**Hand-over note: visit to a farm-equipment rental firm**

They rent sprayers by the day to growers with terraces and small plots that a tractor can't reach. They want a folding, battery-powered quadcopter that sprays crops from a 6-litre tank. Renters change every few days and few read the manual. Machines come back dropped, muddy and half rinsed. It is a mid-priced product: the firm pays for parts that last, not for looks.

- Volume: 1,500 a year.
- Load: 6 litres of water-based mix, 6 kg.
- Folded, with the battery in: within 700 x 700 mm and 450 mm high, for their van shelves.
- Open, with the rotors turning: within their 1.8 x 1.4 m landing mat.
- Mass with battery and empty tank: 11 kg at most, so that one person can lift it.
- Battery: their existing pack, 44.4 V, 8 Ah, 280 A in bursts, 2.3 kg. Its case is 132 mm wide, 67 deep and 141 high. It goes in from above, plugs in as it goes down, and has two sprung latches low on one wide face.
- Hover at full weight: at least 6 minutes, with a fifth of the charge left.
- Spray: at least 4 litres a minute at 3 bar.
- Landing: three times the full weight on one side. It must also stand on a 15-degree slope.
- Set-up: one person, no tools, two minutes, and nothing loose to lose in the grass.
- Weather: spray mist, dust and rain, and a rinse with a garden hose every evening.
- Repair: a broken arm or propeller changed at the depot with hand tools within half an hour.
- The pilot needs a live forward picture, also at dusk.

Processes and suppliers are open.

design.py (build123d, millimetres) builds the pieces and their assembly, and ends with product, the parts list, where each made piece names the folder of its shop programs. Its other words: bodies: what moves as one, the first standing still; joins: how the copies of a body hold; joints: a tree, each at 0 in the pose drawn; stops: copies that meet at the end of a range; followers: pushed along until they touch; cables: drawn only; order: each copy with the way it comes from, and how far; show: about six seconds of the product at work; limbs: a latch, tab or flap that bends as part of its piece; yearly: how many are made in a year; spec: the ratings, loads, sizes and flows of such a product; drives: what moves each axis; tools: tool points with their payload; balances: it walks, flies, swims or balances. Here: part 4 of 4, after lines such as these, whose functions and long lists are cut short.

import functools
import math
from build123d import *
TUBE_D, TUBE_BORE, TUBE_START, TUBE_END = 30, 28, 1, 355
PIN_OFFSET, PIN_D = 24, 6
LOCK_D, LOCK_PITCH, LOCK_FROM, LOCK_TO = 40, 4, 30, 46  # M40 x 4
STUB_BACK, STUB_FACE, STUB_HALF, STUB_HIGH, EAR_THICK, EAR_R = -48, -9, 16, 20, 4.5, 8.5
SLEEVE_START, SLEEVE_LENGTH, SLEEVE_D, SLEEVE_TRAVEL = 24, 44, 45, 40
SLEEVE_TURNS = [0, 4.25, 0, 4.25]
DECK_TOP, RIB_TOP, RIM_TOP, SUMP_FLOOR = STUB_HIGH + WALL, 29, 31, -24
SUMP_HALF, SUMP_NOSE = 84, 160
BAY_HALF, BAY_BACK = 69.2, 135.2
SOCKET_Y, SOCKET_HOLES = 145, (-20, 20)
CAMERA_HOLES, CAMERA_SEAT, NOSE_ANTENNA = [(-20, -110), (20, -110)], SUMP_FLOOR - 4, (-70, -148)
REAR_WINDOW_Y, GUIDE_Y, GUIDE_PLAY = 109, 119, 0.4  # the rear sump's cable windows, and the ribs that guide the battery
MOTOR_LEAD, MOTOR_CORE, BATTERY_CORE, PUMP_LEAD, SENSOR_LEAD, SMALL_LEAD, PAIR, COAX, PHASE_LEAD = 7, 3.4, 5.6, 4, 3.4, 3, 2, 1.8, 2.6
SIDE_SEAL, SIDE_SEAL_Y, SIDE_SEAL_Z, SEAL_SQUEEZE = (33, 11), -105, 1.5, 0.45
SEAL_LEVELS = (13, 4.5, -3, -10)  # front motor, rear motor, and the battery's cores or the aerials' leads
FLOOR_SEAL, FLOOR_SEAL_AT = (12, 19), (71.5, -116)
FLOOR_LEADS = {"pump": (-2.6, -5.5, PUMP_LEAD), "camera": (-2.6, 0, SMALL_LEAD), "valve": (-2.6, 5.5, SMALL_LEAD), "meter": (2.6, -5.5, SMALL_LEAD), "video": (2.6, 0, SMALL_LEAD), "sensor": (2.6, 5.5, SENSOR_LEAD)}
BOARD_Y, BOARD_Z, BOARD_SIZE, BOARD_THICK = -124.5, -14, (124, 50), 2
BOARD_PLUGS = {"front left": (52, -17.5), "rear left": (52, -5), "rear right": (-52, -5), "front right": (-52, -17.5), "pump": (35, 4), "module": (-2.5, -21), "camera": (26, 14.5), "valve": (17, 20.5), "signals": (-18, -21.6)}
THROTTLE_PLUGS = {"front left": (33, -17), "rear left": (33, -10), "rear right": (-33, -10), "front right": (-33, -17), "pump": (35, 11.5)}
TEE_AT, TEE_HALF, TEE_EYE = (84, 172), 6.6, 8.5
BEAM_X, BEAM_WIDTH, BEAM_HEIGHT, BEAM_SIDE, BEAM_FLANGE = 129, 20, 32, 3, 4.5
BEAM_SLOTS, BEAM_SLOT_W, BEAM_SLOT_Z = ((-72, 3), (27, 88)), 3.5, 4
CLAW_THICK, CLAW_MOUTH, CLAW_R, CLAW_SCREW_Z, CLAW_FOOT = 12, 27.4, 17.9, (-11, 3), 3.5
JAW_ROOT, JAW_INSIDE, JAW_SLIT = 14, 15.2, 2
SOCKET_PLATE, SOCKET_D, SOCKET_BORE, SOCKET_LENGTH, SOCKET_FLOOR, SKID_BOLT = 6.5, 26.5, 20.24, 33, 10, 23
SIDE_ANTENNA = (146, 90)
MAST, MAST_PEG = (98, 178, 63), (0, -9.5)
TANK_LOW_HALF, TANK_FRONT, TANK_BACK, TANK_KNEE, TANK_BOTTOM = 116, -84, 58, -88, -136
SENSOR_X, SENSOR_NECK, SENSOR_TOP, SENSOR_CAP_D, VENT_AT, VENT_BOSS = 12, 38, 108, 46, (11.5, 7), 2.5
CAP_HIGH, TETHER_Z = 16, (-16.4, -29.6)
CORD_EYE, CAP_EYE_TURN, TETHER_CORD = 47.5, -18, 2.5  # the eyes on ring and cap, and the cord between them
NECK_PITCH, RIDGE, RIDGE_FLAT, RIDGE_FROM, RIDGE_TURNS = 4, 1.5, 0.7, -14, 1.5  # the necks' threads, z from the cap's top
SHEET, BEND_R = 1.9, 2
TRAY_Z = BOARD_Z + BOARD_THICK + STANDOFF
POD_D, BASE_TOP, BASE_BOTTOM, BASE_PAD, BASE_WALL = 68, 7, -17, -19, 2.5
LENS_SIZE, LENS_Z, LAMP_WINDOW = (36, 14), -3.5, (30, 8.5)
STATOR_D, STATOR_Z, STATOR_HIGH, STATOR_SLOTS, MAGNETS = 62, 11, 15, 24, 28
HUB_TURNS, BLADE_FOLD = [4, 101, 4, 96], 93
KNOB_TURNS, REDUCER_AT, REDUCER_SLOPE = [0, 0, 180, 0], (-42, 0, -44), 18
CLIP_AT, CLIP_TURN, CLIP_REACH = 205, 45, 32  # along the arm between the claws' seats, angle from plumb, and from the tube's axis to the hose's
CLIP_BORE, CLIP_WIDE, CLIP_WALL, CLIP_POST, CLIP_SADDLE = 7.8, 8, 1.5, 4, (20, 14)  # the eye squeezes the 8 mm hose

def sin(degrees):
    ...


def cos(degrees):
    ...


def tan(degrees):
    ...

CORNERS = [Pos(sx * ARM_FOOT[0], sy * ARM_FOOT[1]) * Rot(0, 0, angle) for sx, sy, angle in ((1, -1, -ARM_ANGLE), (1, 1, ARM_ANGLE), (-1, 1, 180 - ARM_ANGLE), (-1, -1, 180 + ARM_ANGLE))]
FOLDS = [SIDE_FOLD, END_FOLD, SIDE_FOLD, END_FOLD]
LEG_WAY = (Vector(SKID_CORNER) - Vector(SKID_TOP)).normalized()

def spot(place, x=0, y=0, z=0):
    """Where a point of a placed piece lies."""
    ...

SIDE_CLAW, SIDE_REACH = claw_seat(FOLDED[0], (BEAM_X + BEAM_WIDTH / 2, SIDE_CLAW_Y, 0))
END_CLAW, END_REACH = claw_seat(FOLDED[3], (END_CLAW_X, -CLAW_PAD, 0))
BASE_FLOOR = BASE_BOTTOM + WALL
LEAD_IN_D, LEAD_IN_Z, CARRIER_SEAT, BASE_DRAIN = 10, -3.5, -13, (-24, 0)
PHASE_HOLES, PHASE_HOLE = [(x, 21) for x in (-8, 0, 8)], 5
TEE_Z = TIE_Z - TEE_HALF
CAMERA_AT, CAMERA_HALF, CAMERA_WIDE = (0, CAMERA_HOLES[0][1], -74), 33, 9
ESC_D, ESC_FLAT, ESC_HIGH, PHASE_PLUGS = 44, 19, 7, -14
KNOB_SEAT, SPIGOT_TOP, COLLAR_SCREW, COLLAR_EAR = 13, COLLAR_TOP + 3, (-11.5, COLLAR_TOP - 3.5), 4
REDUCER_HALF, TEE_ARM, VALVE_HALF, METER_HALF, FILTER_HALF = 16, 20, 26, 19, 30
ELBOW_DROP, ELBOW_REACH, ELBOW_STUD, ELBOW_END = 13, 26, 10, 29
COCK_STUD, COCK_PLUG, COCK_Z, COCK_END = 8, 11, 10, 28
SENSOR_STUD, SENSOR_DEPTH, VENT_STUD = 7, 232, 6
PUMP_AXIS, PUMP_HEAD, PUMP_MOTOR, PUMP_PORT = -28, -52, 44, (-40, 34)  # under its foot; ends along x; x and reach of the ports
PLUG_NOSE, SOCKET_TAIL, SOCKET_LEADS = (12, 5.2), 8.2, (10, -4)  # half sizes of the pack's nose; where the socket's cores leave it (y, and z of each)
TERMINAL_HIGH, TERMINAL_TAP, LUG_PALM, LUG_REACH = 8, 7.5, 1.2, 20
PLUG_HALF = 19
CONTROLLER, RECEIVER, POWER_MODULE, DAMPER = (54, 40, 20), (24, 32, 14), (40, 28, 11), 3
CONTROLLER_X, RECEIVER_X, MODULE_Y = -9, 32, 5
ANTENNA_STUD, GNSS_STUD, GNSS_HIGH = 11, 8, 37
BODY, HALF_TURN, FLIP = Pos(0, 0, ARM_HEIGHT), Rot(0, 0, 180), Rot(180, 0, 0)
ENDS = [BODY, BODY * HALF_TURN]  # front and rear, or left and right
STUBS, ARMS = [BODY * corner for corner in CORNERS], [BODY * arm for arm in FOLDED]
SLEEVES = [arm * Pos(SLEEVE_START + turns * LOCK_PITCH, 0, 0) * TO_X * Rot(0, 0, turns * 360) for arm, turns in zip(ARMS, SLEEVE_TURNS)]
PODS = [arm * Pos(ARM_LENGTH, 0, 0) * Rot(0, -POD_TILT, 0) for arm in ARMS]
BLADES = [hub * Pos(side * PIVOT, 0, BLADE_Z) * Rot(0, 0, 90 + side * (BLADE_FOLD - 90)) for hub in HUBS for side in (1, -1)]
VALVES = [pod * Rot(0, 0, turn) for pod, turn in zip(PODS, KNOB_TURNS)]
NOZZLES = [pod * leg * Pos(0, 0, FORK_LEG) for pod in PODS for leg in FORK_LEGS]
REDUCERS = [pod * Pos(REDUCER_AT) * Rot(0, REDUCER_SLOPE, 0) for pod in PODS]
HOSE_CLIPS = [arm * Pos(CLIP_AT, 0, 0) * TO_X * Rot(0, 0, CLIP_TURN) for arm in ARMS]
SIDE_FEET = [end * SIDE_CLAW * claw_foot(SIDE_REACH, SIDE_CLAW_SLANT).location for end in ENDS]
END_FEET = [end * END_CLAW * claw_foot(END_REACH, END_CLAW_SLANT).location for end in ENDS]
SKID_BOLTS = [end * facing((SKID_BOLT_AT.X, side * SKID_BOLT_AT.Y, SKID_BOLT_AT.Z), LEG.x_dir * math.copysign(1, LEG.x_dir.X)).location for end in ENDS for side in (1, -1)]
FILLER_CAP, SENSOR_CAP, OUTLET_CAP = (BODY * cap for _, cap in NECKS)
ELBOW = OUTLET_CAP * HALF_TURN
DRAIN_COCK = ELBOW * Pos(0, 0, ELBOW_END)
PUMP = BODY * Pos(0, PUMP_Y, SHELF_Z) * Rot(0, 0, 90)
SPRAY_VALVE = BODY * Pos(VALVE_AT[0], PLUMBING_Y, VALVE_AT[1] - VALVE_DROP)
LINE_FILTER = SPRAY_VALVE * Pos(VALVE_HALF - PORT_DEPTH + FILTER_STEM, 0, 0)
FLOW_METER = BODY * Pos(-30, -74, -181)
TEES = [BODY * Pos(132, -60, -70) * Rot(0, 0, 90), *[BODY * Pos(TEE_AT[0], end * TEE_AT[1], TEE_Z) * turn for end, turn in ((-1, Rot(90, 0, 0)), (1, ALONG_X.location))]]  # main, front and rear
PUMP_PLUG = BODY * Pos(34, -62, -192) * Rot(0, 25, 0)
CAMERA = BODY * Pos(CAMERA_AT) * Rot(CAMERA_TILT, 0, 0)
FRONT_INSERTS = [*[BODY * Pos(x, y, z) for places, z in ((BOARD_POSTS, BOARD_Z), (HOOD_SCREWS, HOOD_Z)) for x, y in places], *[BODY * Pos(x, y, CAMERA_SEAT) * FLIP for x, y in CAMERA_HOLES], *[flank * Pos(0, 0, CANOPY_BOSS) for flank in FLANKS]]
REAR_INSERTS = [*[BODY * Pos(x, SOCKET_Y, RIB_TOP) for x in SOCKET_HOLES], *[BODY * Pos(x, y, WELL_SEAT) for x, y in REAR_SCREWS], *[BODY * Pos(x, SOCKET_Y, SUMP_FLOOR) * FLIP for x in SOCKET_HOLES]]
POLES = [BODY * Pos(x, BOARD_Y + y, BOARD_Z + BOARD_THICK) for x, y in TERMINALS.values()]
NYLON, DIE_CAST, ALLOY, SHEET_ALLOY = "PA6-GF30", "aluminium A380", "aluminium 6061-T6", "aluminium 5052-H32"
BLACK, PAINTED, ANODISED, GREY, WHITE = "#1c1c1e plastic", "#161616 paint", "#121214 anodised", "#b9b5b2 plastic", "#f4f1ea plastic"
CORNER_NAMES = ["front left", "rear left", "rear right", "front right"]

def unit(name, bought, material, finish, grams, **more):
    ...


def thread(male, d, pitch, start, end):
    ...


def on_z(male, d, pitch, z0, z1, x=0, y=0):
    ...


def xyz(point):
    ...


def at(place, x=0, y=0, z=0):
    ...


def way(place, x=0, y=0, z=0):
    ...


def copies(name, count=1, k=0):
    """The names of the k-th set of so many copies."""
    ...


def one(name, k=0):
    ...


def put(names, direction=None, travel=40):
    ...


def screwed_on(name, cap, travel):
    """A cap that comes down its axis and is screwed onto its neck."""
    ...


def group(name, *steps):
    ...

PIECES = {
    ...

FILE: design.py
    **unit("Flight controller", "agricultural flight controller 5 V 3 W, with gyroscopes and barometer", ALLOY, ANODISED, 60), **unit("Damping pad", "self-adhesive foam pad 54 x 40 x 3", "foam", "black rubber", 1),
    **unit("Receiver", "2.4 GHz air unit: control receiver, telemetry and video transmitter, 5 V 3 W", ALLOY, ANODISED, 30), **unit("Power module", "power module 18 to 90 V in, 5 V 3 A out, with voltage sensing", ALLOY, ANODISED, 30),
    **unit("Camera", "video camera with two switched lamps, 12 V 5 W", "ABS", "#4a4644 plastic", 45, threads=[thread(False, 3, 0.5, (side * CAMERA_HALF, 0, 0), (side * (CAMERA_HALF - 8), 0, 0)) for side in (1, -1)]),
    **unit("Antenna", "2.4 GHz rod antenna with sealed SMA bulkhead", "ABS", BLACK, 12, threads=[on_z(True, 6.35, 0.706, ANTENNA_STUD, 0)]),
    **unit("Antenna nut", "SMA bulkhead nut 1/4-36", "brass C360", "brass", 0.5, threads=[on_z(False, 6.35, 0.706, 0, 2)]),
    **unit("GNSS antenna", "helical GNSS receiver with compass, 5 V 0.5 W, M10 stud and locating peg", "ABS", BLACK, 25, threads=[on_z(True, 10, 1, 0, -GNSS_STUD)]),
    **unit("GNSS nut", "nylon thin nut M10 x 1", "PA6", BLACK, 0.5, threads=[on_z(False, 10, 1, 0, 3)]),
}

UP, DOWN, LEFT, RIGHT, NOSE, TAIL = (0, 0, 1), (0, 0, -1), (1, 0, 0), (-1, 0, 0), (0, -1, 0), (0, 1, 0)
ARM_PARTS = {"Arm tube": 1, "Root lug": 1, "Tube ferrule": 2, "Ferrule grommet": 2, "Lug screw": 2, "Motor base": 1, "Clamp cap": 1, "Clamp screw": 4, "Pod screw": 2, "Pod grommet": 1, "Lamp lens": 1, "Speed controller": 1, "Lamp": 1, "Stator carrier": 1, "Carrier screw": 4,
             "Phase grommet": 3, "Stator": 1, "Bearing outer ring": 2, "Bearing spring": 1, "Rod mount": 1, "Flange screw": 4, "Nozzle rod": 1, "Nozzle body": 1, "Collar screw": 1, "Valve knob": 1, "Nozzle fork": 1, "Nozzle cap": 2, "Nozzle tip": 2, "Reducer": 1, "Hose clip": 1}
ROTOR_PARTS = {"Motor shaft": 1, "Bearing inner ring": 2, "Bearing spacer": 1, "Retaining washer": 1, "Retaining screw": 1, "Motor bell": 1, "Magnet ring": 1, "Bell cover": 1, "Hub plate": 1, "Hub screw": 4, "Stop pin": 4,
               "Blade bush": 2, "Wave washer": 2, "Thrust washer": 4, "Hub cap": 1, "Blade screw": 2}
LOCKED = [round(-360 * turns) for turns in SLEEVE_TURNS]

RELEASED = [angle + 360 * SLEEVE_TRAVEL // LOCK_PITCH for angle in LOCKED]  # a sleeve is off its thread after 5.5 turns, and is slid the rest of the way
HALF_OPEN = 70

BODIES = {"frame": ["Front tub-1"], "pump rotor": ["Pump rotor-1"], "filler cap": ["Filler cap-1", "Filler gasket-1"], "drain lever": ["Drain lever-1"]}
TUBS = ["Front tub-1", "Rear tub-1"]
INSERTS = copies("Insert", len(FRONT_INSERTS + REAR_INSERTS))
JOINS = [*[[name, TUBS[n >= len(FRONT_INSERTS)], "press"] for n, name in enumerate(INSERTS)],  # knurled, and melted in with a hot tip
         *[[name, TUBS[n // 2], "press"] for n, name in enumerate(copies("Tub sleeve", 4))],
         *[[name, "Tank-1", "weld"] for name in copies("Tank insert", 4)], *[[name, one("Side beam", n // 2) if n < 4 else TUBS[1], "snap"] for n, name in enumerate(copies("Beam grommet", 6))],
         *[[name, TUBS[0], "snap"] for name in ("Left seal-1", "Right seal-1", "Floor seal-1")], *[[name, TUBS[0], "glue"] for name in copies("Tank buffer", 2)],
         ["Hood gasket-1", "Hood-1", "glue"], ["Vent patch-1", "Hood-1", "glue"], *[[name, "Distribution board-1", "solder"] for name in copies("Terminal", 2)],
         ["Battery pad-1", "Battery shelf-1", "glue"], ["Battery-1", "Battery shelf-1", "snap"], ["Filler strainer-1", "Tank-1", "snap"], ["Cap tether-1", "Tank-1", "snap"], ["Filler gasket-1", "Filler cap-1", "press"],
         ["Line filter-1", "Spray valve-1", "press"],  # the port's collet and O-ring grip the stem
         ["Front canopy-1", "Front tub-1", "snap"], ["Rear canopy-1", "Rear tub-1", "snap"],
         ["Damping pad-1", "Avionics tray-1", "glue"], ["Flight controller-1", "Damping pad-1", "glue"], ["Receiver-1", "Avionics tray-1", "glue"], ["Power module-1", "Avionics tray-1", "glue"]]
JOINTS = [{"name": "pump", "type": "hinge", "on": "frame", "moves": "pump rotor", "at": at(PUMP, z=PUMP_AXIS), "axis": list(TAIL)},
          {"name": "drain", "type": "hinge", "on": "frame", "moves": "drain lever", "at": at(DRAIN_COCK, z=COCK_Z), "axis": way(DRAIN_COCK, y=1), "range": [0, 90], "holds_by": ["Drain cock-1", "Drain lever-1"]},
          {"name": "filler cap", "type": "screw", "on": "frame", "moves": "filler cap", "at": at(FILLER_CAP), "axis": way(FILLER_CAP, z=1), "pitch": NECK_PITCH, "range": [0, 1080], "comes_out": True}]
DRIVES = [{"joint": "pump", "by": ["Pump-1", "Pump rotor-1"], "rated": 0.15, "peak": 0.3, "speed": 3600 * 6}]
STOPS, JAWS, FOLLOWERS, ARM_STEPS, PROPELLER_STEPS = [], [], [], [], {}


def blade_name(k, n):
    return one("Blade CCW" if k % 2 else "Blade CW", k // 2 * 2 + n)


def opened(k, angle=None):
    """The settings of that corner with its arm swung out."""
    return {f"{CORNER_NAMES[k]} sleeve": RELEASED[k], f"{CORNER_NAMES[k]} fold": -(angle or FOLDS[k])}


ALL_OPEN = {name: value for k in range(4) for name, value in opened(k).items()}
SPREAD = {f"{corner} blade {n + 1}": side * BLADE_FOLD for corner in CORNER_NAMES for n, side in enumerate((-1, 1))}

for k, corner in enumerate(CORNER_NAMES):
    arm, pod = ARMS[k], PODS[k]
    claw_name, claw_place = (one("End claw", (3 - k) // 2), ENDS[(3 - k) // 2] * END_CLAW) if k % 2 else (one("Side claw", k // 2), ENDS[k // 2] * SIDE_CLAW)
    part = lambda name: one(name, k)
    up, down, out, back = way(pod, z=1), way(pod, z=-1), way(arm, 1), way(arm, -1)
    BODIES[f"{corner} arm"] = [copy for name, count in ARM_PARTS.items() for copy in copies(name, count, k)]
    BODIES[f"{corner} sleeve"] = [part("Locking sleeve"), *copies("Sleeve pad", 2, k)]
    BODIES[f"{corner} rotor"] = [copy for name, count in ROTOR_PARTS.items() for copy in copies(name, count, k)]
    JOINS += [[part(a), part(b), how] for a, b, how in (("Root lug", "Arm tube", "glue"), ("Hose clip", "Arm tube", "glue"), ("Motor base", "Arm tube", "clamp"), ("Clamp cap", "Arm tube", "clamp"), ("Pod grommet", "Motor base", "snap"), ("Lamp lens", "Motor base", "glue"), ("Speed controller", "Motor base", "glue"),
              ("Lamp", "Speed controller", "glue"), ("Stator", "Stator carrier", "glue"), ("Motor shaft", "Motor bell", "press"), ("Magnet ring", "Motor bell", "glue"), ("Nozzle rod", "Rod mount", "glue"), ("Nozzle body", "Nozzle rod", "clamp"))]
    JOINS += [[name, part(seat), how] for piece, count, seat, how in (("Sleeve pad", 2, "Locking sleeve", "glue"), ("Tube ferrule", 2, "Arm tube", "glue"), ("Phase grommet", 3, "Stator carrier", "snap"), ("Stop pin", 4, "Hub plate", "press")) for name in copies(piece, count, k)]
    JOINS += [[one("Bearing outer ring", 2 * k), part("Stator carrier"), "glue"]]  # retaining compound
    JOINS += [[grommet, ferrule, "snap"] for grommet, ferrule in zip(copies("Ferrule grommet", 2, k), copies("Tube ferrule", 2, k))]
    JOINS += [[name, seat, "press"] for name in copies("Stub sleeve", 4, k) for seat in (TUBS[k in (1, 2)], part("Hinge stub"))]
    socket, beam = one("Leg socket A" if k % 2 else "Leg socket B", k // 2), one("Side beam", k // 2)
    threadlocked = [(copies(screw, count, k), part(seat)) for screw, count, seat in (("Blade screw", 2, "Hub plate"), ("Hub screw", 4, "Motor bell"), ("Retaining screw", 1, "Motor shaft"), ("Carrier screw", 4, "Stator carrier"),
                                                                                     ("Clamp screw", 4, "Motor base"), ("Flange screw", 4, "Motor base"))]
    threadlocked += [(copies(screw, 2, k), ferrule) for screw, ferrule in zip(("Lug screw", "Pod screw"), copies("Tube ferrule", 2, k))]
    threadlocked += [(copies("Stub bolt", 4, k), socket), (copies("Tie screw", 2, (k + 1) % 4), socket), (copies("Socket screw", 2, k), beam), ([one("Tub screw", (k + 1) % 4), part("Divider screw"), part("Side claw screw")], beam)]
    JOINS += [[screw, seat, "glue"] for screws, seat in threadlocked for screw in screws]  # medium threadlocker, which a key undoes
    JOINTS += [{"name": f"{corner} fold", "type": "hinge", "on": "frame", "moves": f"{corner} arm", "at": at(STUBS[k], 0, PIN_OFFSET), "axis": list(UP), "range": [-FOLDS[k], 0],
                "after": {f"{corner} sleeve": RELEASED[k], **opened(k - 1, HALF_OPEN)}, "holds_by": [claw_name, part("Arm tube")]},
               {"name": f"{corner} sleeve", "type": "screw", "on": f"{corner} arm", "moves": f"{corner} sleeve", "at": at(arm), "axis": out, "pitch": LOCK_PITCH, "range": [LOCKED[k], RELEASED[k]], "comes_out": True},
               {"name": f"{corner} rotor", "type": "hinge", "on": f"{corner} arm", "moves": f"{corner} rotor", "at": at(pod), "axis": up, "after": ALL_OPEN}]
    STOPS += [{"joint": f"{corner} fold", "at": -FOLDS[k], "between": [part("Arm tube"), part("Hinge stub")]}, {"joint": f"{corner} fold", "at": 0, "between": [part("Arm tube"), claw_name]}]
    for side, jaw in ((1, f"{corner} upper jaw"), (-1, f"{corner} lower jaw")):
        JAWS += [{"name": jaw, "of": claw_name, "box": [[-JAW_ROOT, min(side * 13.5, side * 24), -1], [16, max(side * 13.5, side * 24), CLAW_THICK + 1]], "at": at(claw_place, -JAW_ROOT, side * (JAW_INSIDE + CLAW_R) / 2, CLAW_THICK / 2), "axis": way(claw_place, z=side), "range": [0, 5]}]
        FOLLOWERS += [{"joint": jaw, "between": [jaw, part("Arm tube")], "toward": -1}]
    DRIVES += [{"joint": f"{corner} rotor", "by": [part("Stator"), part("Magnet ring")], "rated": 1.6, "peak": 3, "speed": 6300 * 6}]
    for n, side in enumerate((-1, 1)):
        name = f"{corner} blade {n + 1}"
        BODIES[name] = [blade_name(k, n)]
        JOINTS += [{"name": name, "type": "hinge", "on": f"{corner} rotor", "moves": name, "at": at(BLADES[2 * k + n]), "axis": up, "range": sorted((0, 2 * side * BLADE_FOLD)), "after": ALL_OPEN, "holds_by": [one("Thrust washer", 4 * k + 2 * n), blade_name(k, n)]}]
    bearing = lambda n: [one("Bearing outer ring", 2 * k + n), one("Bearing inner ring", 2 * k + n)]
    nozzle = [name for piece in ("Nozzle body", "Valve knob", "Nozzle fork", "Nozzle cap", "Nozzle tip") for name in copies(piece, ARM_PARTS[piece], k)]
    ARM_STEPS += [
        group(f"{corner} bell", put(part("Motor bell")), put(part("Motor shaft"), up), put(part("Magnet ring"), down)),
        group(f"{corner} motor", put(part("Stator carrier")), put(copies("Phase grommet", 3, k), up, 8), put(bearing(0), down), put(part("Bearing spacer"), up), put(part("Bearing spring"), up), put(bearing(1), up), put(part("Stator"), up), put(f"@{corner} bell", up), put(part("Retaining washer"), down), put(part("Retaining screw"), down)),
        group(f"{corner} controller", put(part("Speed controller")), put(part("Lamp"), way(pod, 1))),
        group(f"{corner} pod", put(part("Motor base")), put(part("Pod grommet"), way(pod, -1), 10), put(part("Lamp lens"), way(pod, 1)), put(f"@{corner} controller", up), put(f"@{corner} motor", up), put(copies("Carrier screw", 4, k), down),
              put(part("Rod mount"), down), put(copies("Flange screw", 4, k), down), put(part("Nozzle rod"), down), put(nozzle, down), put(part("Collar screw"), way(VALVES[k], y=1))),
        group(f"{corner} lock", put(part("Locking sleeve")), put(one("Sleeve pad", 2 * k), way(SLEEVES[k], 1)), put(one("Sleeve pad", 2 * k + 1), way(SLEEVES[k], -1))),
        group(f"{corner} boom", put(part("Arm tube")), *[put(one(piece, 2 * k + n), end) for n, end in enumerate((back, out)) for piece in ("Tube ferrule", "Ferrule grommet")], put(part("Root lug"), way(arm, y=1)), put(copies("Lug screw", 2, k), way(arm, y=1)), {"put": [f"@{corner} lock"], "path": [xyz(Vector(out) * RELEASED[k] / 360 * LOCK_PITCH), xyz(Vector(out) * 300)], "lead": LOCK_PITCH, "at": at(arm)},
              put(f"@{corner} pod", out, 50), put(copies("Pod screw", 2, k), DOWN, 14), put(part("Clamp cap"), up, 8) | {"path": [xyz(Vector(up) * 12), xyz(Vector(back) * 20), xyz(Vector(up) * 30)]}, put(copies("Clamp screw", 4, k), up),
              put(part("Hose clip"), way(HOSE_CLIPS[k], 1), 20)),
        put(f"@{corner} boom", way(arm, y=-1), 60), put(part("Hinge pin"), UP, 60), put(part("Hinge nut"), DOWN), put(part("Reducer"), DOWN)]
    washers = copies("Thrust washer", 4, k)
    PROPELLER_STEPS[k] = [put(part("Bell cover"), up), put(part("Hub plate"), up), put(copies("Hub screw", 4, k), up), put(copies("Stop pin", 4, k), up), put(copies("Blade bush", 2, k), up), put(copies("Wave washer", 2, k), up), put(washers[0::2], up),
                        put(blade_name(k, k % 2), up), put(blade_name(k, 1 - k % 2), up), put(washers[1::2], up), put(part("Hub cap"), up), put(copies("Blade screw", 2, k), up)]

ORDER = [put("Side beam-1"), put("Divider-1", RIGHT), put("Side beam-2", RIGHT), put(copies("Beam grommet", 2), RIGHT), put(copies("Beam grommet", 2, 1), LEFT), put(copies("Divider screw", 2), RIGHT), put(copies("Divider screw", 2, 1), LEFT)]
TUB_STEPS = [[*[put(name, way(place, z=1), 20) for name, place in zip(INSERTS, FRONT_INSERTS)], put("Left seal-1", LEFT, 10), put("Right seal-1", RIGHT, 10), put("Floor seal-1", UP, 10), put(copies("Tank buffer", 2), TAIL)],
             [*[put(name, way(place, z=1), 20) for name, place in zip(INSERTS[len(FRONT_INSERTS):], REAR_INSERTS)], put("Beam grommet-5", LEFT, 10), put("Beam grommet-6", RIGHT, 10)]]
for k, corners in enumerate(((0, 3), (1, 2))):
    ORDER += [group(f"end {k + 1}", put(TUBS[k]), *TUB_STEPS[k], put(copies("Tub sleeve", 2, k), DOWN), put([name for n in corners for name in copies("Stub sleeve", 4, n)], UP, 60), put([one("Hinge stub", n) for n in corners], DOWN, 50)),
              put(f"@end {k + 1}", UP, 70), put(copies("Tub washer", 2, k), UP), put(copies("Tub screw", 2, k), UP)]
for k, end in enumerate(ENDS):
    legs = [way(end, -LEG_WAY.X, -side * LEG_WAY.Y, -LEG_WAY.Z) for side in (1, -1)]
    ORDER += [group(f"skid {k + 1}", put(one("Skid", k)), put(one("Leg socket A", k), legs[0]), put(one("Leg socket B", k), legs[1]), put(copies("Skid bolt", 2, k), way(SKID_BOLTS[2 * k], z=1)), put(copies("Skid nut", 2, k), way(SKID_BOLTS[2 * k], z=-1))),
              put(f"@skid {k + 1}", DOWN), put(copies("Socket screw", 4, k), DOWN), put(copies("Stub washer", 8, k), UP), put(copies("Stub bolt", 8, k), UP, 60),
              put(one("Side claw", k), way(SIDE_FEET[k], z=1)), put(copies("Side claw screw", 2, k), way(SIDE_FEET[k], z=1), 14),
              put(one("End claw", k), way(END_FEET[k], z=1)), put(copies("End claw screw", 2, k), way(END_FEET[k], z=1), 14), *[put(copies(piece, 2, k), way(END_FEET[k], z=-1), 7) for piece in ("Sealing washer", "End claw nut")]]
ORDER += [group("shelf", put("Battery shelf-1"), put(["Pump-1", "Pump rotor-1"], DOWN), put(copies("Pump screw", 4), UP), put("Battery pad-1", UP)),
          put("@shelf", DOWN, 70), put(copies("Shelf screw", 2), NOSE), put(copies("Shelf nut", 2), TAIL, 15), put(copies("Hanger screw", 2), DOWN), put("Battery socket-1", UP), put(copies("Plug screw", 2), UP),
          *[group(f"tie {k + 1}", put(one("Cross tie", k)), put(one("Tee", k + 1), DOWN), put(one("Tee screw", k), UP), put(one("Tee nut", k), DOWN)) for k in range(2)], put("@tie 1", DOWN), put("@tie 2", DOWN), put(copies("Tie screw", 8), DOWN),
          put("Camera bracket-1", DOWN), put(copies("Bracket screw", 2), DOWN), put("Camera-1", DOWN), put("Camera screw-1", LEFT), put("Camera screw-2", RIGHT),
          put(copies("Antenna", 2), DOWN), put(copies("Antenna nut", 2), UP, 15), group("board", put("Distribution board-1"), put(copies("Terminal", 2), UP)), put("@board", UP, 60), put(copies("Standoff", 4), UP),
          *[put(copies(piece, 2), UP) for piece in ("Cable lug", "Terminal washer", "Terminal screw")],
          group("avionics", put("Avionics tray-1"), put("Power module-1", DOWN), put(["Damping pad-1", "Receiver-1"], UP), put("Flight controller-1", UP)), put("@avionics", UP), put(copies("Tray screw", 4), UP),
          group("lid", put("Hood-1"), put("Hood gasket-1", DOWN), put("Vent patch-1", UP)), put("@lid", UP), put(copies("Hood screw", 4), UP),
          group("sensor", put("Sensor cap-1"), put(["Neck gasket-1", "Sensor seal-1"], DOWN), put("Level sensor-1", DOWN), put(["Sensor nut-1", "Vent-1"], UP)),
          group("outlet", put("Outlet cap-1"), put("Neck gasket-2", UP), put("Outlet seal-1", DOWN), put("Outlet elbow-1", DOWN), put("Outlet strainer-1", UP)),
          group("filler", put("Filler cap-1"), put("Filler gasket-1", way(FILLER_CAP, z=-1))),
          group("tank", put("Tank-1"), put(copies("Tank insert", 2), TAIL), put(copies("Tank insert", 2, 1), NOSE), screwed_on("@sensor", SENSOR_CAP, 240), screwed_on("@outlet", OUTLET_CAP, 40),
                put("Cap tether-1", way(FILLER_CAP, z=1)), put("Filler strainer-1", way(FILLER_CAP, z=1), 60), screwed_on("@filler", FILLER_CAP, 30)),
          put("@tank", UP, 240), put(copies("Tank screw", 2), TAIL, 20), put(["Drain cock-1", "Drain lever-1"], DOWN, 20), put("Spray valve-1", NOSE), put(copies("Valve screw", 2), NOSE), put("Line filter-1", LEFT, 20), put("Tee-1", DOWN, 12), put(["Flow meter-1", "Pump plug-1"], DOWN),
          *ARM_STEPS, put("Front canopy-1", UP, 80), put("Canopy screw-1", LEFT, 12), put("Canopy screw-2", RIGHT, 12),
          group("tail cover", put("Rear canopy-1"), put("GNSS antenna-1", UP), put("GNSS nut-1", DOWN)), put("@tail cover", UP, 60), put(copies("Canopy screw", 2, 1), UP),
          *[step for k in (1, 3, 0, 2) for step in PROPELLER_STEPS[k]], put("Battery-1", UP, 170)]

SLEEVES_AT = lambda angles: {f"{corner} sleeve": angle for corner, angle in zip(CORNER_NAMES, angles)}
FOLDS_AT = lambda *angles: {f"{corner} fold": -angle for corner, angle in zip(CORNER_NAMES, angles)}
SHOW = [{"move": SLEEVES_AT(RELEASED), "seconds": 0.6}, {"move": FOLDS_AT(HALF_OPEN, HALF_OPEN, HALF_OPEN, HALF_OPEN), "seconds": 0.9}, {"move": FOLDS_AT(*FOLDS), "seconds": 0.8}, {"move": SLEEVES_AT(LOCKED), "seconds": 0.6},
        {"move": SPREAD, "seconds": 0.8}, {"light": True, "seconds": 0.3},
        {"move": {**{f"{corner} rotor": 2020 if k % 2 else -2020 for k, corner in enumerate(CORNER_NAMES)}, "pump": 2160}, "seconds": 2.5, "steady": True}]


def along(body, place, *points):
    """Points of a cable on that body; three more numbers give its direction there."""
    return [[body, at(place, *point[:3]), *([way(place, *point[3:])] if point[3:] else [])] for point in points]


def fixed(*points, place=BODY):
    return along("frame", place, *points)


def laid(d, *corners, body="frame", place=BODY):
    """Points of a cable along those corners, each rounded to BEND diameters; a corner's fourth number is its own radius."""
    points = [Vector(corner[:3]) for corner in corners]
    ways = [(b - a).normalized() for a, b in zip(points, points[1:])]
    run = [(points[0], ways[0])]
    for corner, point, u, v in zip(corners[1:], points[1:], ways, ways[1:]):
        r, turn, inward = corner[3] if corner[3:] else BEND * d, u.get_angle(v), (v - u * u.dot(v)).normalized()
        steps, start = math.ceil(turn / 20), point - u * r * tan(turn / 2)
        run += [(start + (u * sin(t) + inward * (1 - cos(t))) * r, u * cos(t) + inward * sin(t)) for t in (turn * n / steps for n in range(steps + 1))]
    return along(body, place, *[(*point, *heading) for point, heading in (*run, (points[-1], ways[-1]))])


def cable(d, finish, *runs):
    return {"d": d, "finish": finish, "through": [point for run in runs for point in run]}


def lead(d, finish, *corners, **on):
    """A cable that lies on one body."""
    return cable(d, finish, laid(d, *corners, **on))


def of(place, x=0, y=0, z=0):
    """Where a point of a placed piece lies in the body."""
    return tuple(spot(BODY.inverse() * place, x, y, z))


def mirrored(sx, sy, *corners):
    """Corners that are given for the left side or the front left arm, on another."""
    return [(sx * x, sy * y, *rest) for x, y, *rest in corners]


def in_stub(x, outboard, z):
    return tuple(spot(CORNERS[0], x, outboard, z))


def down_to(place, level, high, dx=0):
    """From that level down into a socket of the distribution board, which stands so high."""
    x, y = place
    return [(x + dx, BOARD_Y + y, level), (x + dx, BOARD_Y + y, BOARD_Z + BOARD_THICK + high)]


def through_floor(name, under, over):
    """Up through the floor's seal, from a drip loop at one level to another."""
    x, y = FLOOR_SEAL_AT[0] + FLOOR_LEADS[name][0], FLOOR_SEAL_AT[1] + FLOOR_LEADS[name][1]
    return [(x, y, under), (x, y, over)]


def to_seal(x, level, n):
    """Out of the left beam's front window, from that place in the beam, to the n-th hole of the side seal."""
    return [(x, -80.5, level), (SUMP_HALF + 7, SIDE_SEAL_Y, SEAL_LEVELS[n])]


def from_rear_sump(level, n):
    """Out of the rear sump's left window, along the beam at that level, and on to the side seal."""
    return [(CHANNEL_X, REAR_WINDOW_Y + 1.5, level + 1), (BEAM_X, 82, level), *to_seal(BEAM_X, level, n)]


def ends(place, half):
    """The two mouths of a fitting that lies along x."""
    return fixed((-half, 0, 0, 1, 0, 0), place=place), fixed((half, 0, 0, 1, 0, 0), place=place)


def backward(run):
    return [[body, point, *[[-v for v in direction] for direction in rest]] for body, point, *rest in run[::-1]]


LEAD, RED, HOSE, CLEAR_HOSE, BEND = "black rubber", "#b01c14 plastic", "#ead9b0 plastic", "#e9e2dc plastic", 3.1
BEAM_LEVELS, BEAM_LANE, CHANNEL_X, SLEEVE_END = (2.2, -4.4, -10.4), BEAM_X + 3, (SUMP_HALF + BAY_HALF) / 2, SUMP_HALF - 6
XT_HIGH, XT60_PITCH, JST_HIGH = 10.1, 7.2, 6
TRAY_TOP = TRAY_Z + SHEET
RECEIVER_TOP, PORT_Z, FRONT_PORT = TRAY_TOP + RECEIVER[2], TRAY_TOP + DAMPER + 16.5, (BOARD_Y - CONTROLLER[1] / 2, TRAY_TOP + DAMPER + 10)
MODULE_PORT, ROUND_TRAY = (BOARD_Y + MODULE_Y - POWER_MODULE[1] / 2, TRAY_Z - POWER_MODULE[2] / 2), FRONT_PORT[0] - 9.6
CONTROLLER_SIDE = lambda y: (CONTROLLER_X + CONTROLLER[0] / 2, y, PORT_Z)
INTO_RECEIVER = lambda x, y, level: [(x, y, level), (x, y, RECEIVER_TOP)]
TEE_STEM = [fixed((0, 0, -TEE_ARM, 0, 0, 1), place=place) for place in TEES]
INLET, DELIVERY = (of(PUMP, PUMP_PORT[0], side * PUMP_PORT[1], PUMP_AXIS) for side in (1, -1))
EYE = Rot(0, 0, CAP_EYE_TURN)

# Rails and what hangs on them
# 44.4 V (50.4 charged), 50 A in hover and 222 A in bursts of 5 s: battery (280 A), anti-spark socket (250 A), two 8 AWG silicone cores through the right beam,
#   which a burst warms by 17 K, ring lugs on two terminals of the distribution board, whose planes carry the whole burst.
#   Each motor (55 A peak): its 80 A controller, on an XT60 by a sleeved lead of two 14 AWG cores and a throttle pair; three phase leads with bullet plugs to the stator.
#   Each lamp: the 5 V output of its controller. Pump (1.4 A): its own controller, on an XT30 behind a 5 A fuse, with a throttle pair.
# 12 V, 1 A: a 100 V step-down converter on the distribution board, behind its own fuse. Camera with lamps (0.4 A) and spray valve (0.35 A), each behind a fuse;
#   the flight controller's logic output switches the valve on its low side.
# 5 V, 3 A: power module, alone behind its fuse. Flight controller, and from it air unit, GNSS antenna, flow meter and level sensor (1.4 A in all).
#   The camera's second lead takes its video to the air unit, and brings the lamps' switching line.
# There is no brake, encoder, driven fan or stop button: the radio disarms the motors, and lifting the battery cuts every rail.
# A motor lead is as long as its folded arm needs, and what it has to spare when the arm is open lies in the tube.
CABLES = [
    *[lead(BATTERY_CORE, finish, (-12, SOCKET_Y + SOCKET_TAIL, SOCKET_LEADS[n]),
           *mirrored(-1, 1, (CHANNEL_X, SOCKET_Y + SOCKET_TAIL, SOCKET_LEADS[n]), *from_rear_sump(BEAM_LEVELS[n + 1], n + 2), (73, SIDE_SEAL_Y, SEAL_LEVELS[n + 2])),
           of(pole, -LUG_REACH - 6, 0, TERMINAL_HIGH + LUG_PALM / 2), of(pole, -10, 0, TERMINAL_HIGH + LUG_PALM / 2))
      for n, (finish, pole) in enumerate(((LEAD, POLES[1]), (RED, POLES[0])))],
    lead(SMALL_LEAD, LEAD, (BOARD_PLUGS["module"][0], *MODULE_PORT), *down_to(BOARD_PLUGS["module"], MODULE_PORT[1], JST_HIGH)),
    lead(SMALL_LEAD, LEAD, (8, *MODULE_PORT), (8, ROUND_TRAY, MODULE_PORT[1]), (8, ROUND_TRAY, FRONT_PORT[1]), (8, *FRONT_PORT)),
    lead(SMALL_LEAD, LEAD, *down_to(BOARD_PLUGS["signals"], 3, JST_HIGH)[::-1], (BOARD_PLUGS["signals"][0], ROUND_TRAY, 16), (BOARD_PLUGS["signals"][0], ROUND_TRAY, FRONT_PORT[1]), (BOARD_PLUGS["signals"][0], *FRONT_PORT)),  # throttle and valve signals
    lead(PAIR, LEAD, *INTO_RECEIVER(26, -127, PORT_Z + 1)[::-1], (*CONTROLLER_SIDE(-127)[:2], PORT_Z + 1)),
    lead(COAX, LEAD, (*NOSE_ANTENNA, SUMP_FLOOR + ANTENNA_STUD), (*NOSE_ANTENNA, 51), *INTO_RECEIVER(28, -139, 51)),
    lead(COAX, LEAD, (*SIDE_ANTENNA, ANTENNA_STUD - STUB_HIGH - SOCKET_PLATE), (*SIDE_ANTENNA, BEAM_SLOT_Z), (BEAM_X + 6, 44, BEAM_SLOT_Z), (BEAM_X + 6, 24, BEAM_LEVELS[2]), *to_seal(BEAM_X + 2, BEAM_LEVELS[2], 3),
         (61.8, SIDE_SEAL_Y, SEAL_LEVELS[3]), (61.8, -130, SEAL_LEVELS[3]), (61.8, -130, 48), *INTO_RECEIVER(38, -130, 48)),
    lead(SMALL_LEAD, LEAD, (*MAST[:2], MAST[2] - GNSS_STUD), (*MAST[:2], 36), (CHANNEL_X, 148, 36), (CHANNEL_X, 146, BEAM_LEVELS[1] + 1), *from_rear_sump(BEAM_LEVELS[1], 2),
         (64.5, SIDE_SEAL_Y, SEAL_LEVELS[2]), (64.5, -135, SEAL_LEVELS[2]), (68, -135, PORT_Z), CONTROLLER_SIDE(-135)),
    lead(SENSOR_LEAD, LEAD, of(SENSOR_CAP, z=SENSOR_STUD), (*of(SENSOR_CAP, z=27), 14), (SENSOR_X, -36, 136, 30), (24, -68, 112, 40), (36, -86, 74, 40), (36, -86.5, -46), *through_floor("sensor", -46, PORT_Z), CONTROLLER_SIDE(-110.5)),
    *[lead(SMALL_LEAD, LEAD, of(CAMERA, x, 12), of(CAMERA, x, 22), (x + 26, -89, z), *inside) for x, z, inside in (
        (16, -62, [*through_floor("camera", -56, 16), *down_to(BOARD_PLUGS["camera"], 16, JST_HIGH)]), (22, -68, [*through_floor("video", -64, 49), *INTO_RECEIVER(RECEIVER_X, -116, 49)]))],
    lead(SMALL_LEAD, LEAD, of(SPRAY_VALVE, -12.5, -4, 12), of(SPRAY_VALVE, -26, -4, 12), (-46, -128, -40, 24), (40, -132, -40, 24), *through_floor("valve", -40, 8), (36, -112, 8), *down_to(BOARD_PLUGS["valve"], 8, JST_HIGH)),
    lead(SMALL_LEAD, LEAD, of(FLOW_METER, z=14), of(FLOW_METER, z=23), (-8, -116, -152, 30), (40, -132, -78, 40), *through_floor("meter", -52, PORT_Z), CONTROLLER_SIDE(-121.5)),
    lead(PUMP_LEAD, LEAD, of(PUMP, -8, -22, PUMP_AXIS - 6), (*of(PUMP, -8, -56, PUMP_AXIS - 20), 20), (96, 0, -206, 40), (*of(PUMP_PLUG, 56), 24), of(PUMP_PLUG, PLUG_HALF)),
    lead(PUMP_LEAD, LEAD, of(PUMP_PLUG, -PLUG_HALF), (*of(PUMP_PLUG, -52), 24), (22, -122, -140, 40), (57, -120, -84, 40), *through_floor("pump", -44, 18), *down_to(BOARD_PLUGS["pump"], 18, XT_HIGH)),
    cable(TETHER_CORD, LEAD, laid(TETHER_CORD, (-CORD_EYE, 0, TETHER_Z[1] + 2.5), (-CORD_EYE, 0, -40), (-44, -38, -36), (-46, -38, -54), (-56, 0, -54), (*tuple(spot(EYE, -CORD_EYE - 3))[:2], -40), place=FILLER_CAP)[:-1],
          along("filler cap", FILLER_CAP * EYE, (-CORD_EYE, 0, -CAP_HIGH, 0, 0, 1), (-CORD_EYE, 0, 2.5 - CAP_HIGH, 0, 0, 1))),
    # Liquid: tank, strainer, pump, filter, valve, meter, tees, reducers, nozzles. Every joint is a push-fit; meter, main tee and reducers hang in their hoses
    lead(12, HOSE, of(ELBOW, ELBOW_REACH, 0, ELBOW_DROP), (*of(ELBOW, 86, 0, ELBOW_DROP), 42), (-86, *INLET[1:], 42), INLET),
    lead(8, HOSE, DELIVERY, (TANK_LOW_HALF, *DELIVERY[1:], 40), (TANK_LOW_HALF, *of(LINE_FILTER)[1:], 40), of(LINE_FILTER, FILTER_HALF)),
    lead(8, HOSE, of(SPRAY_VALVE, -VALVE_HALF), of(SPRAY_VALVE, -55), of(FLOW_METER, -60), (*of(FLOW_METER, 34), 60), (*of(TEES[0], z=-72), 36), of(TEES[0], z=-TEE_ARM)),
    lead(8, HOSE, of(TEES[1], z=-TEE_ARM), of(TEES[1], z=-TEE_ARM - 16), of(TEES[0], -TEE_ARM - 16), (*of(TEES[0], 140), 40), of(TEES[2], -TEE_ARM - 18), of(TEES[2], -TEE_ARM)),
]
HOSE_STARTS = [ends(TEES[1], TEE_ARM)[1], ends(TEES[2], TEE_ARM)[1], backward(TEE_STEM[2]) + fixed((-70, TEE_AT[1], TEE_Z)),
               backward(ends(TEES[1], TEE_ARM)[0]) + fixed((20, -166, TEE_Z), (-45, -133, TEE_Z), (-80, -128, TEE_Z), (-98, -154, TEE_Z - 1, 0, -1, 0))]
for k, corner in enumerate(CORNER_NAMES):
    body, side, rear = f"{corner} arm", 1 if k < 2 else -1, k in (1, 2)
    level, on_pod = SEAL_LEVELS[rear], {"body": body, "place": PODS[k]}
    if rear:
        inboard = [*mirrored(1, -1, in_stub(STUB_FACE + 2, 0, 0), in_stub(-12, 0, 0), (*in_stub(-61, -6.4, BEAM_LEVELS[0]), 3 * MOTOR_LEAD)), (BEAM_LANE + 0.3, 81.4, BEAM_LEVELS[0], 3 * MOTOR_LEAD), (BEAM_X + 1, 36, BEAM_LEVELS[0]), *to_seal(BEAM_LANE, BEAM_LEVELS[0], 1)]
    else:
        inboard = [in_stub(STUB_FACE + 2, 0, 0), in_stub(-12, 0, 0), (105.4, SIDE_SEAL_Y, level)]
    CABLES += [cable(MOTOR_LEAD, LEAD, along(body, PODS[k], (-19, 0, LEAD_IN_Z, -1, 0, 0), (-POD_D / 2 - 2, 0, LEAD_IN_Z, -1, 0, 0)), along(body, ARMS[k], (TUBE_END - 40, 0, 0, -1, 0, 0), (TUBE_START + 4, 0, 0, -1, 0, 0)),
                     laid(MOTOR_LEAD, *mirrored(side, 1, *inboard, (SLEEVE_END, SIDE_SEAL_Y, level))))]
    for pole, finish in ((-1, RED), (1, LEAD)):  # in the bay the sleeve ends, and the cores go on to their plugs
        y, pin = SIDE_SEAL_Y + pole * MOTOR_CORE / 2, -pole * XT60_PITCH / 2
        x, top = (abs(BOARD_PLUGS[corner][0]) + pin, 27) if rear else (SLEEVE_END - 11, 37 + 2 * pole)
        CABLES += [lead(MOTOR_CORE, finish, *mirrored(side, 1, (SLEEVE_END, y, level), (x, y, level), (x, y, top)), *down_to(BOARD_PLUGS[corner], top, XT_HIGH, side * pin))]
    CABLES += [lead(PAIR, LEAD, *mirrored(side, 1, (SLEEVE_END, SIDE_SEAL_Y, level - 2.4), (74, SIDE_SEAL_Y, level - 2.4), (43, -119, level - 1)), *down_to(THROTTLE_PLUGS[corner], level - 0.5, JST_HIGH)),
               *[lead(PHASE_LEAD, LEAD, (x, y, STATOR_Z - 2.2), (x, y, -5.1), (x, PHASE_PLUGS, -5.1), **on_pod) for x, y in PHASE_HOLES],
               *[lead(1, finish, (12, y, BASE_FLOOR + ESC_HIGH), (12, y, LENS_Z + 2), (ESC_FLAT, y, LENS_Z + 2), **on_pod) for y, finish in ((-2, RED), (2, LEAD))]]
    in_clip = along(body, HOSE_CLIPS[k], *[(CLIP_REACH, 0, end * CLIP_WIDE / 2, 0, 0, 1) for end in (-1, 1)])
    if k == 1:  # a bow under the hinge, which leaves slack all through the swing
        round_hinge = along(body, ARMS[k], (74, -40, -33, 1, 0, 0), (160, 10, -26)) + in_clip
    elif k == 3:
        round_hinge = along(body, ARMS[k], (42, 4, -32), (90, 12, -28), (160, 20, -24)) + in_clip
    else:
        round_hinge = fixed((22, 8, -36), place=STUBS[k]) + along(body, ARMS[k], (118, 20, -21, 1, 0, 0)) + in_clip + along(body, ARMS[k], (262, 18, -26, 1, 0, 0))
    CABLES += [cable(8, CLEAR_HOSE, HOSE_STARTS[k], round_hinge, along(body, REDUCERS[k], (-REDUCER_HALF, 0, 0, 1, 0, 0), (0, 0, 0, 1, 0, 0))),
               lead(6, CLEAR_HOSE, REDUCER_AT, (0, 0, REDUCER_AT[2] + REDUCER_AT[0] * tan(REDUCER_SLOPE), 35), (0, 0, SPIGOT_TOP), **on_pod)]

product = {
    "name": "Folding spraying quadcopter, 6 litres", "yearly": 1500, "pieces": PIECES, "bodies": BODIES, "joins": JOINS, "joints": JOINTS, "stops": STOPS, "limbs": JAWS, "followers": FOLLOWERS, "drives": DRIVES,
    "tools": [{"on": "Tank-1", "at": at(BODY, 0, -10, -20), "payload_kg": 6}], "balances": True,
    "cables": CABLES, "order": ORDER, "show": SHOW,
    "spec": {"grams": 9750, "volts": 44.4,  # 5.4 kg of frame with its drives, and tank, spray gear, avionics and battery as estimated
             "flows": [{"of": "water", "bar": 0, "in": at(FILLER_CAP, z=-12), "out": at(ELBOW, ELBOW_REACH - 1, 0, ELBOW_DROP), "bore": 1},  # the slots of the strainers
                       {"of": "water", "bar": 0, "in": at(ELBOW), "out": at(DRAIN_COCK, z=COCK_END - 1), "open": {"drain": 90}, "shut": {"drain": 0}, "bore": 5},
                       {"of": "water", "bar": 4, "in": at(PODS[0], z=SPIGOT_TOP - 1), "out": at(NOZZLES[0], z=3), "bore": 2.5}]},
}
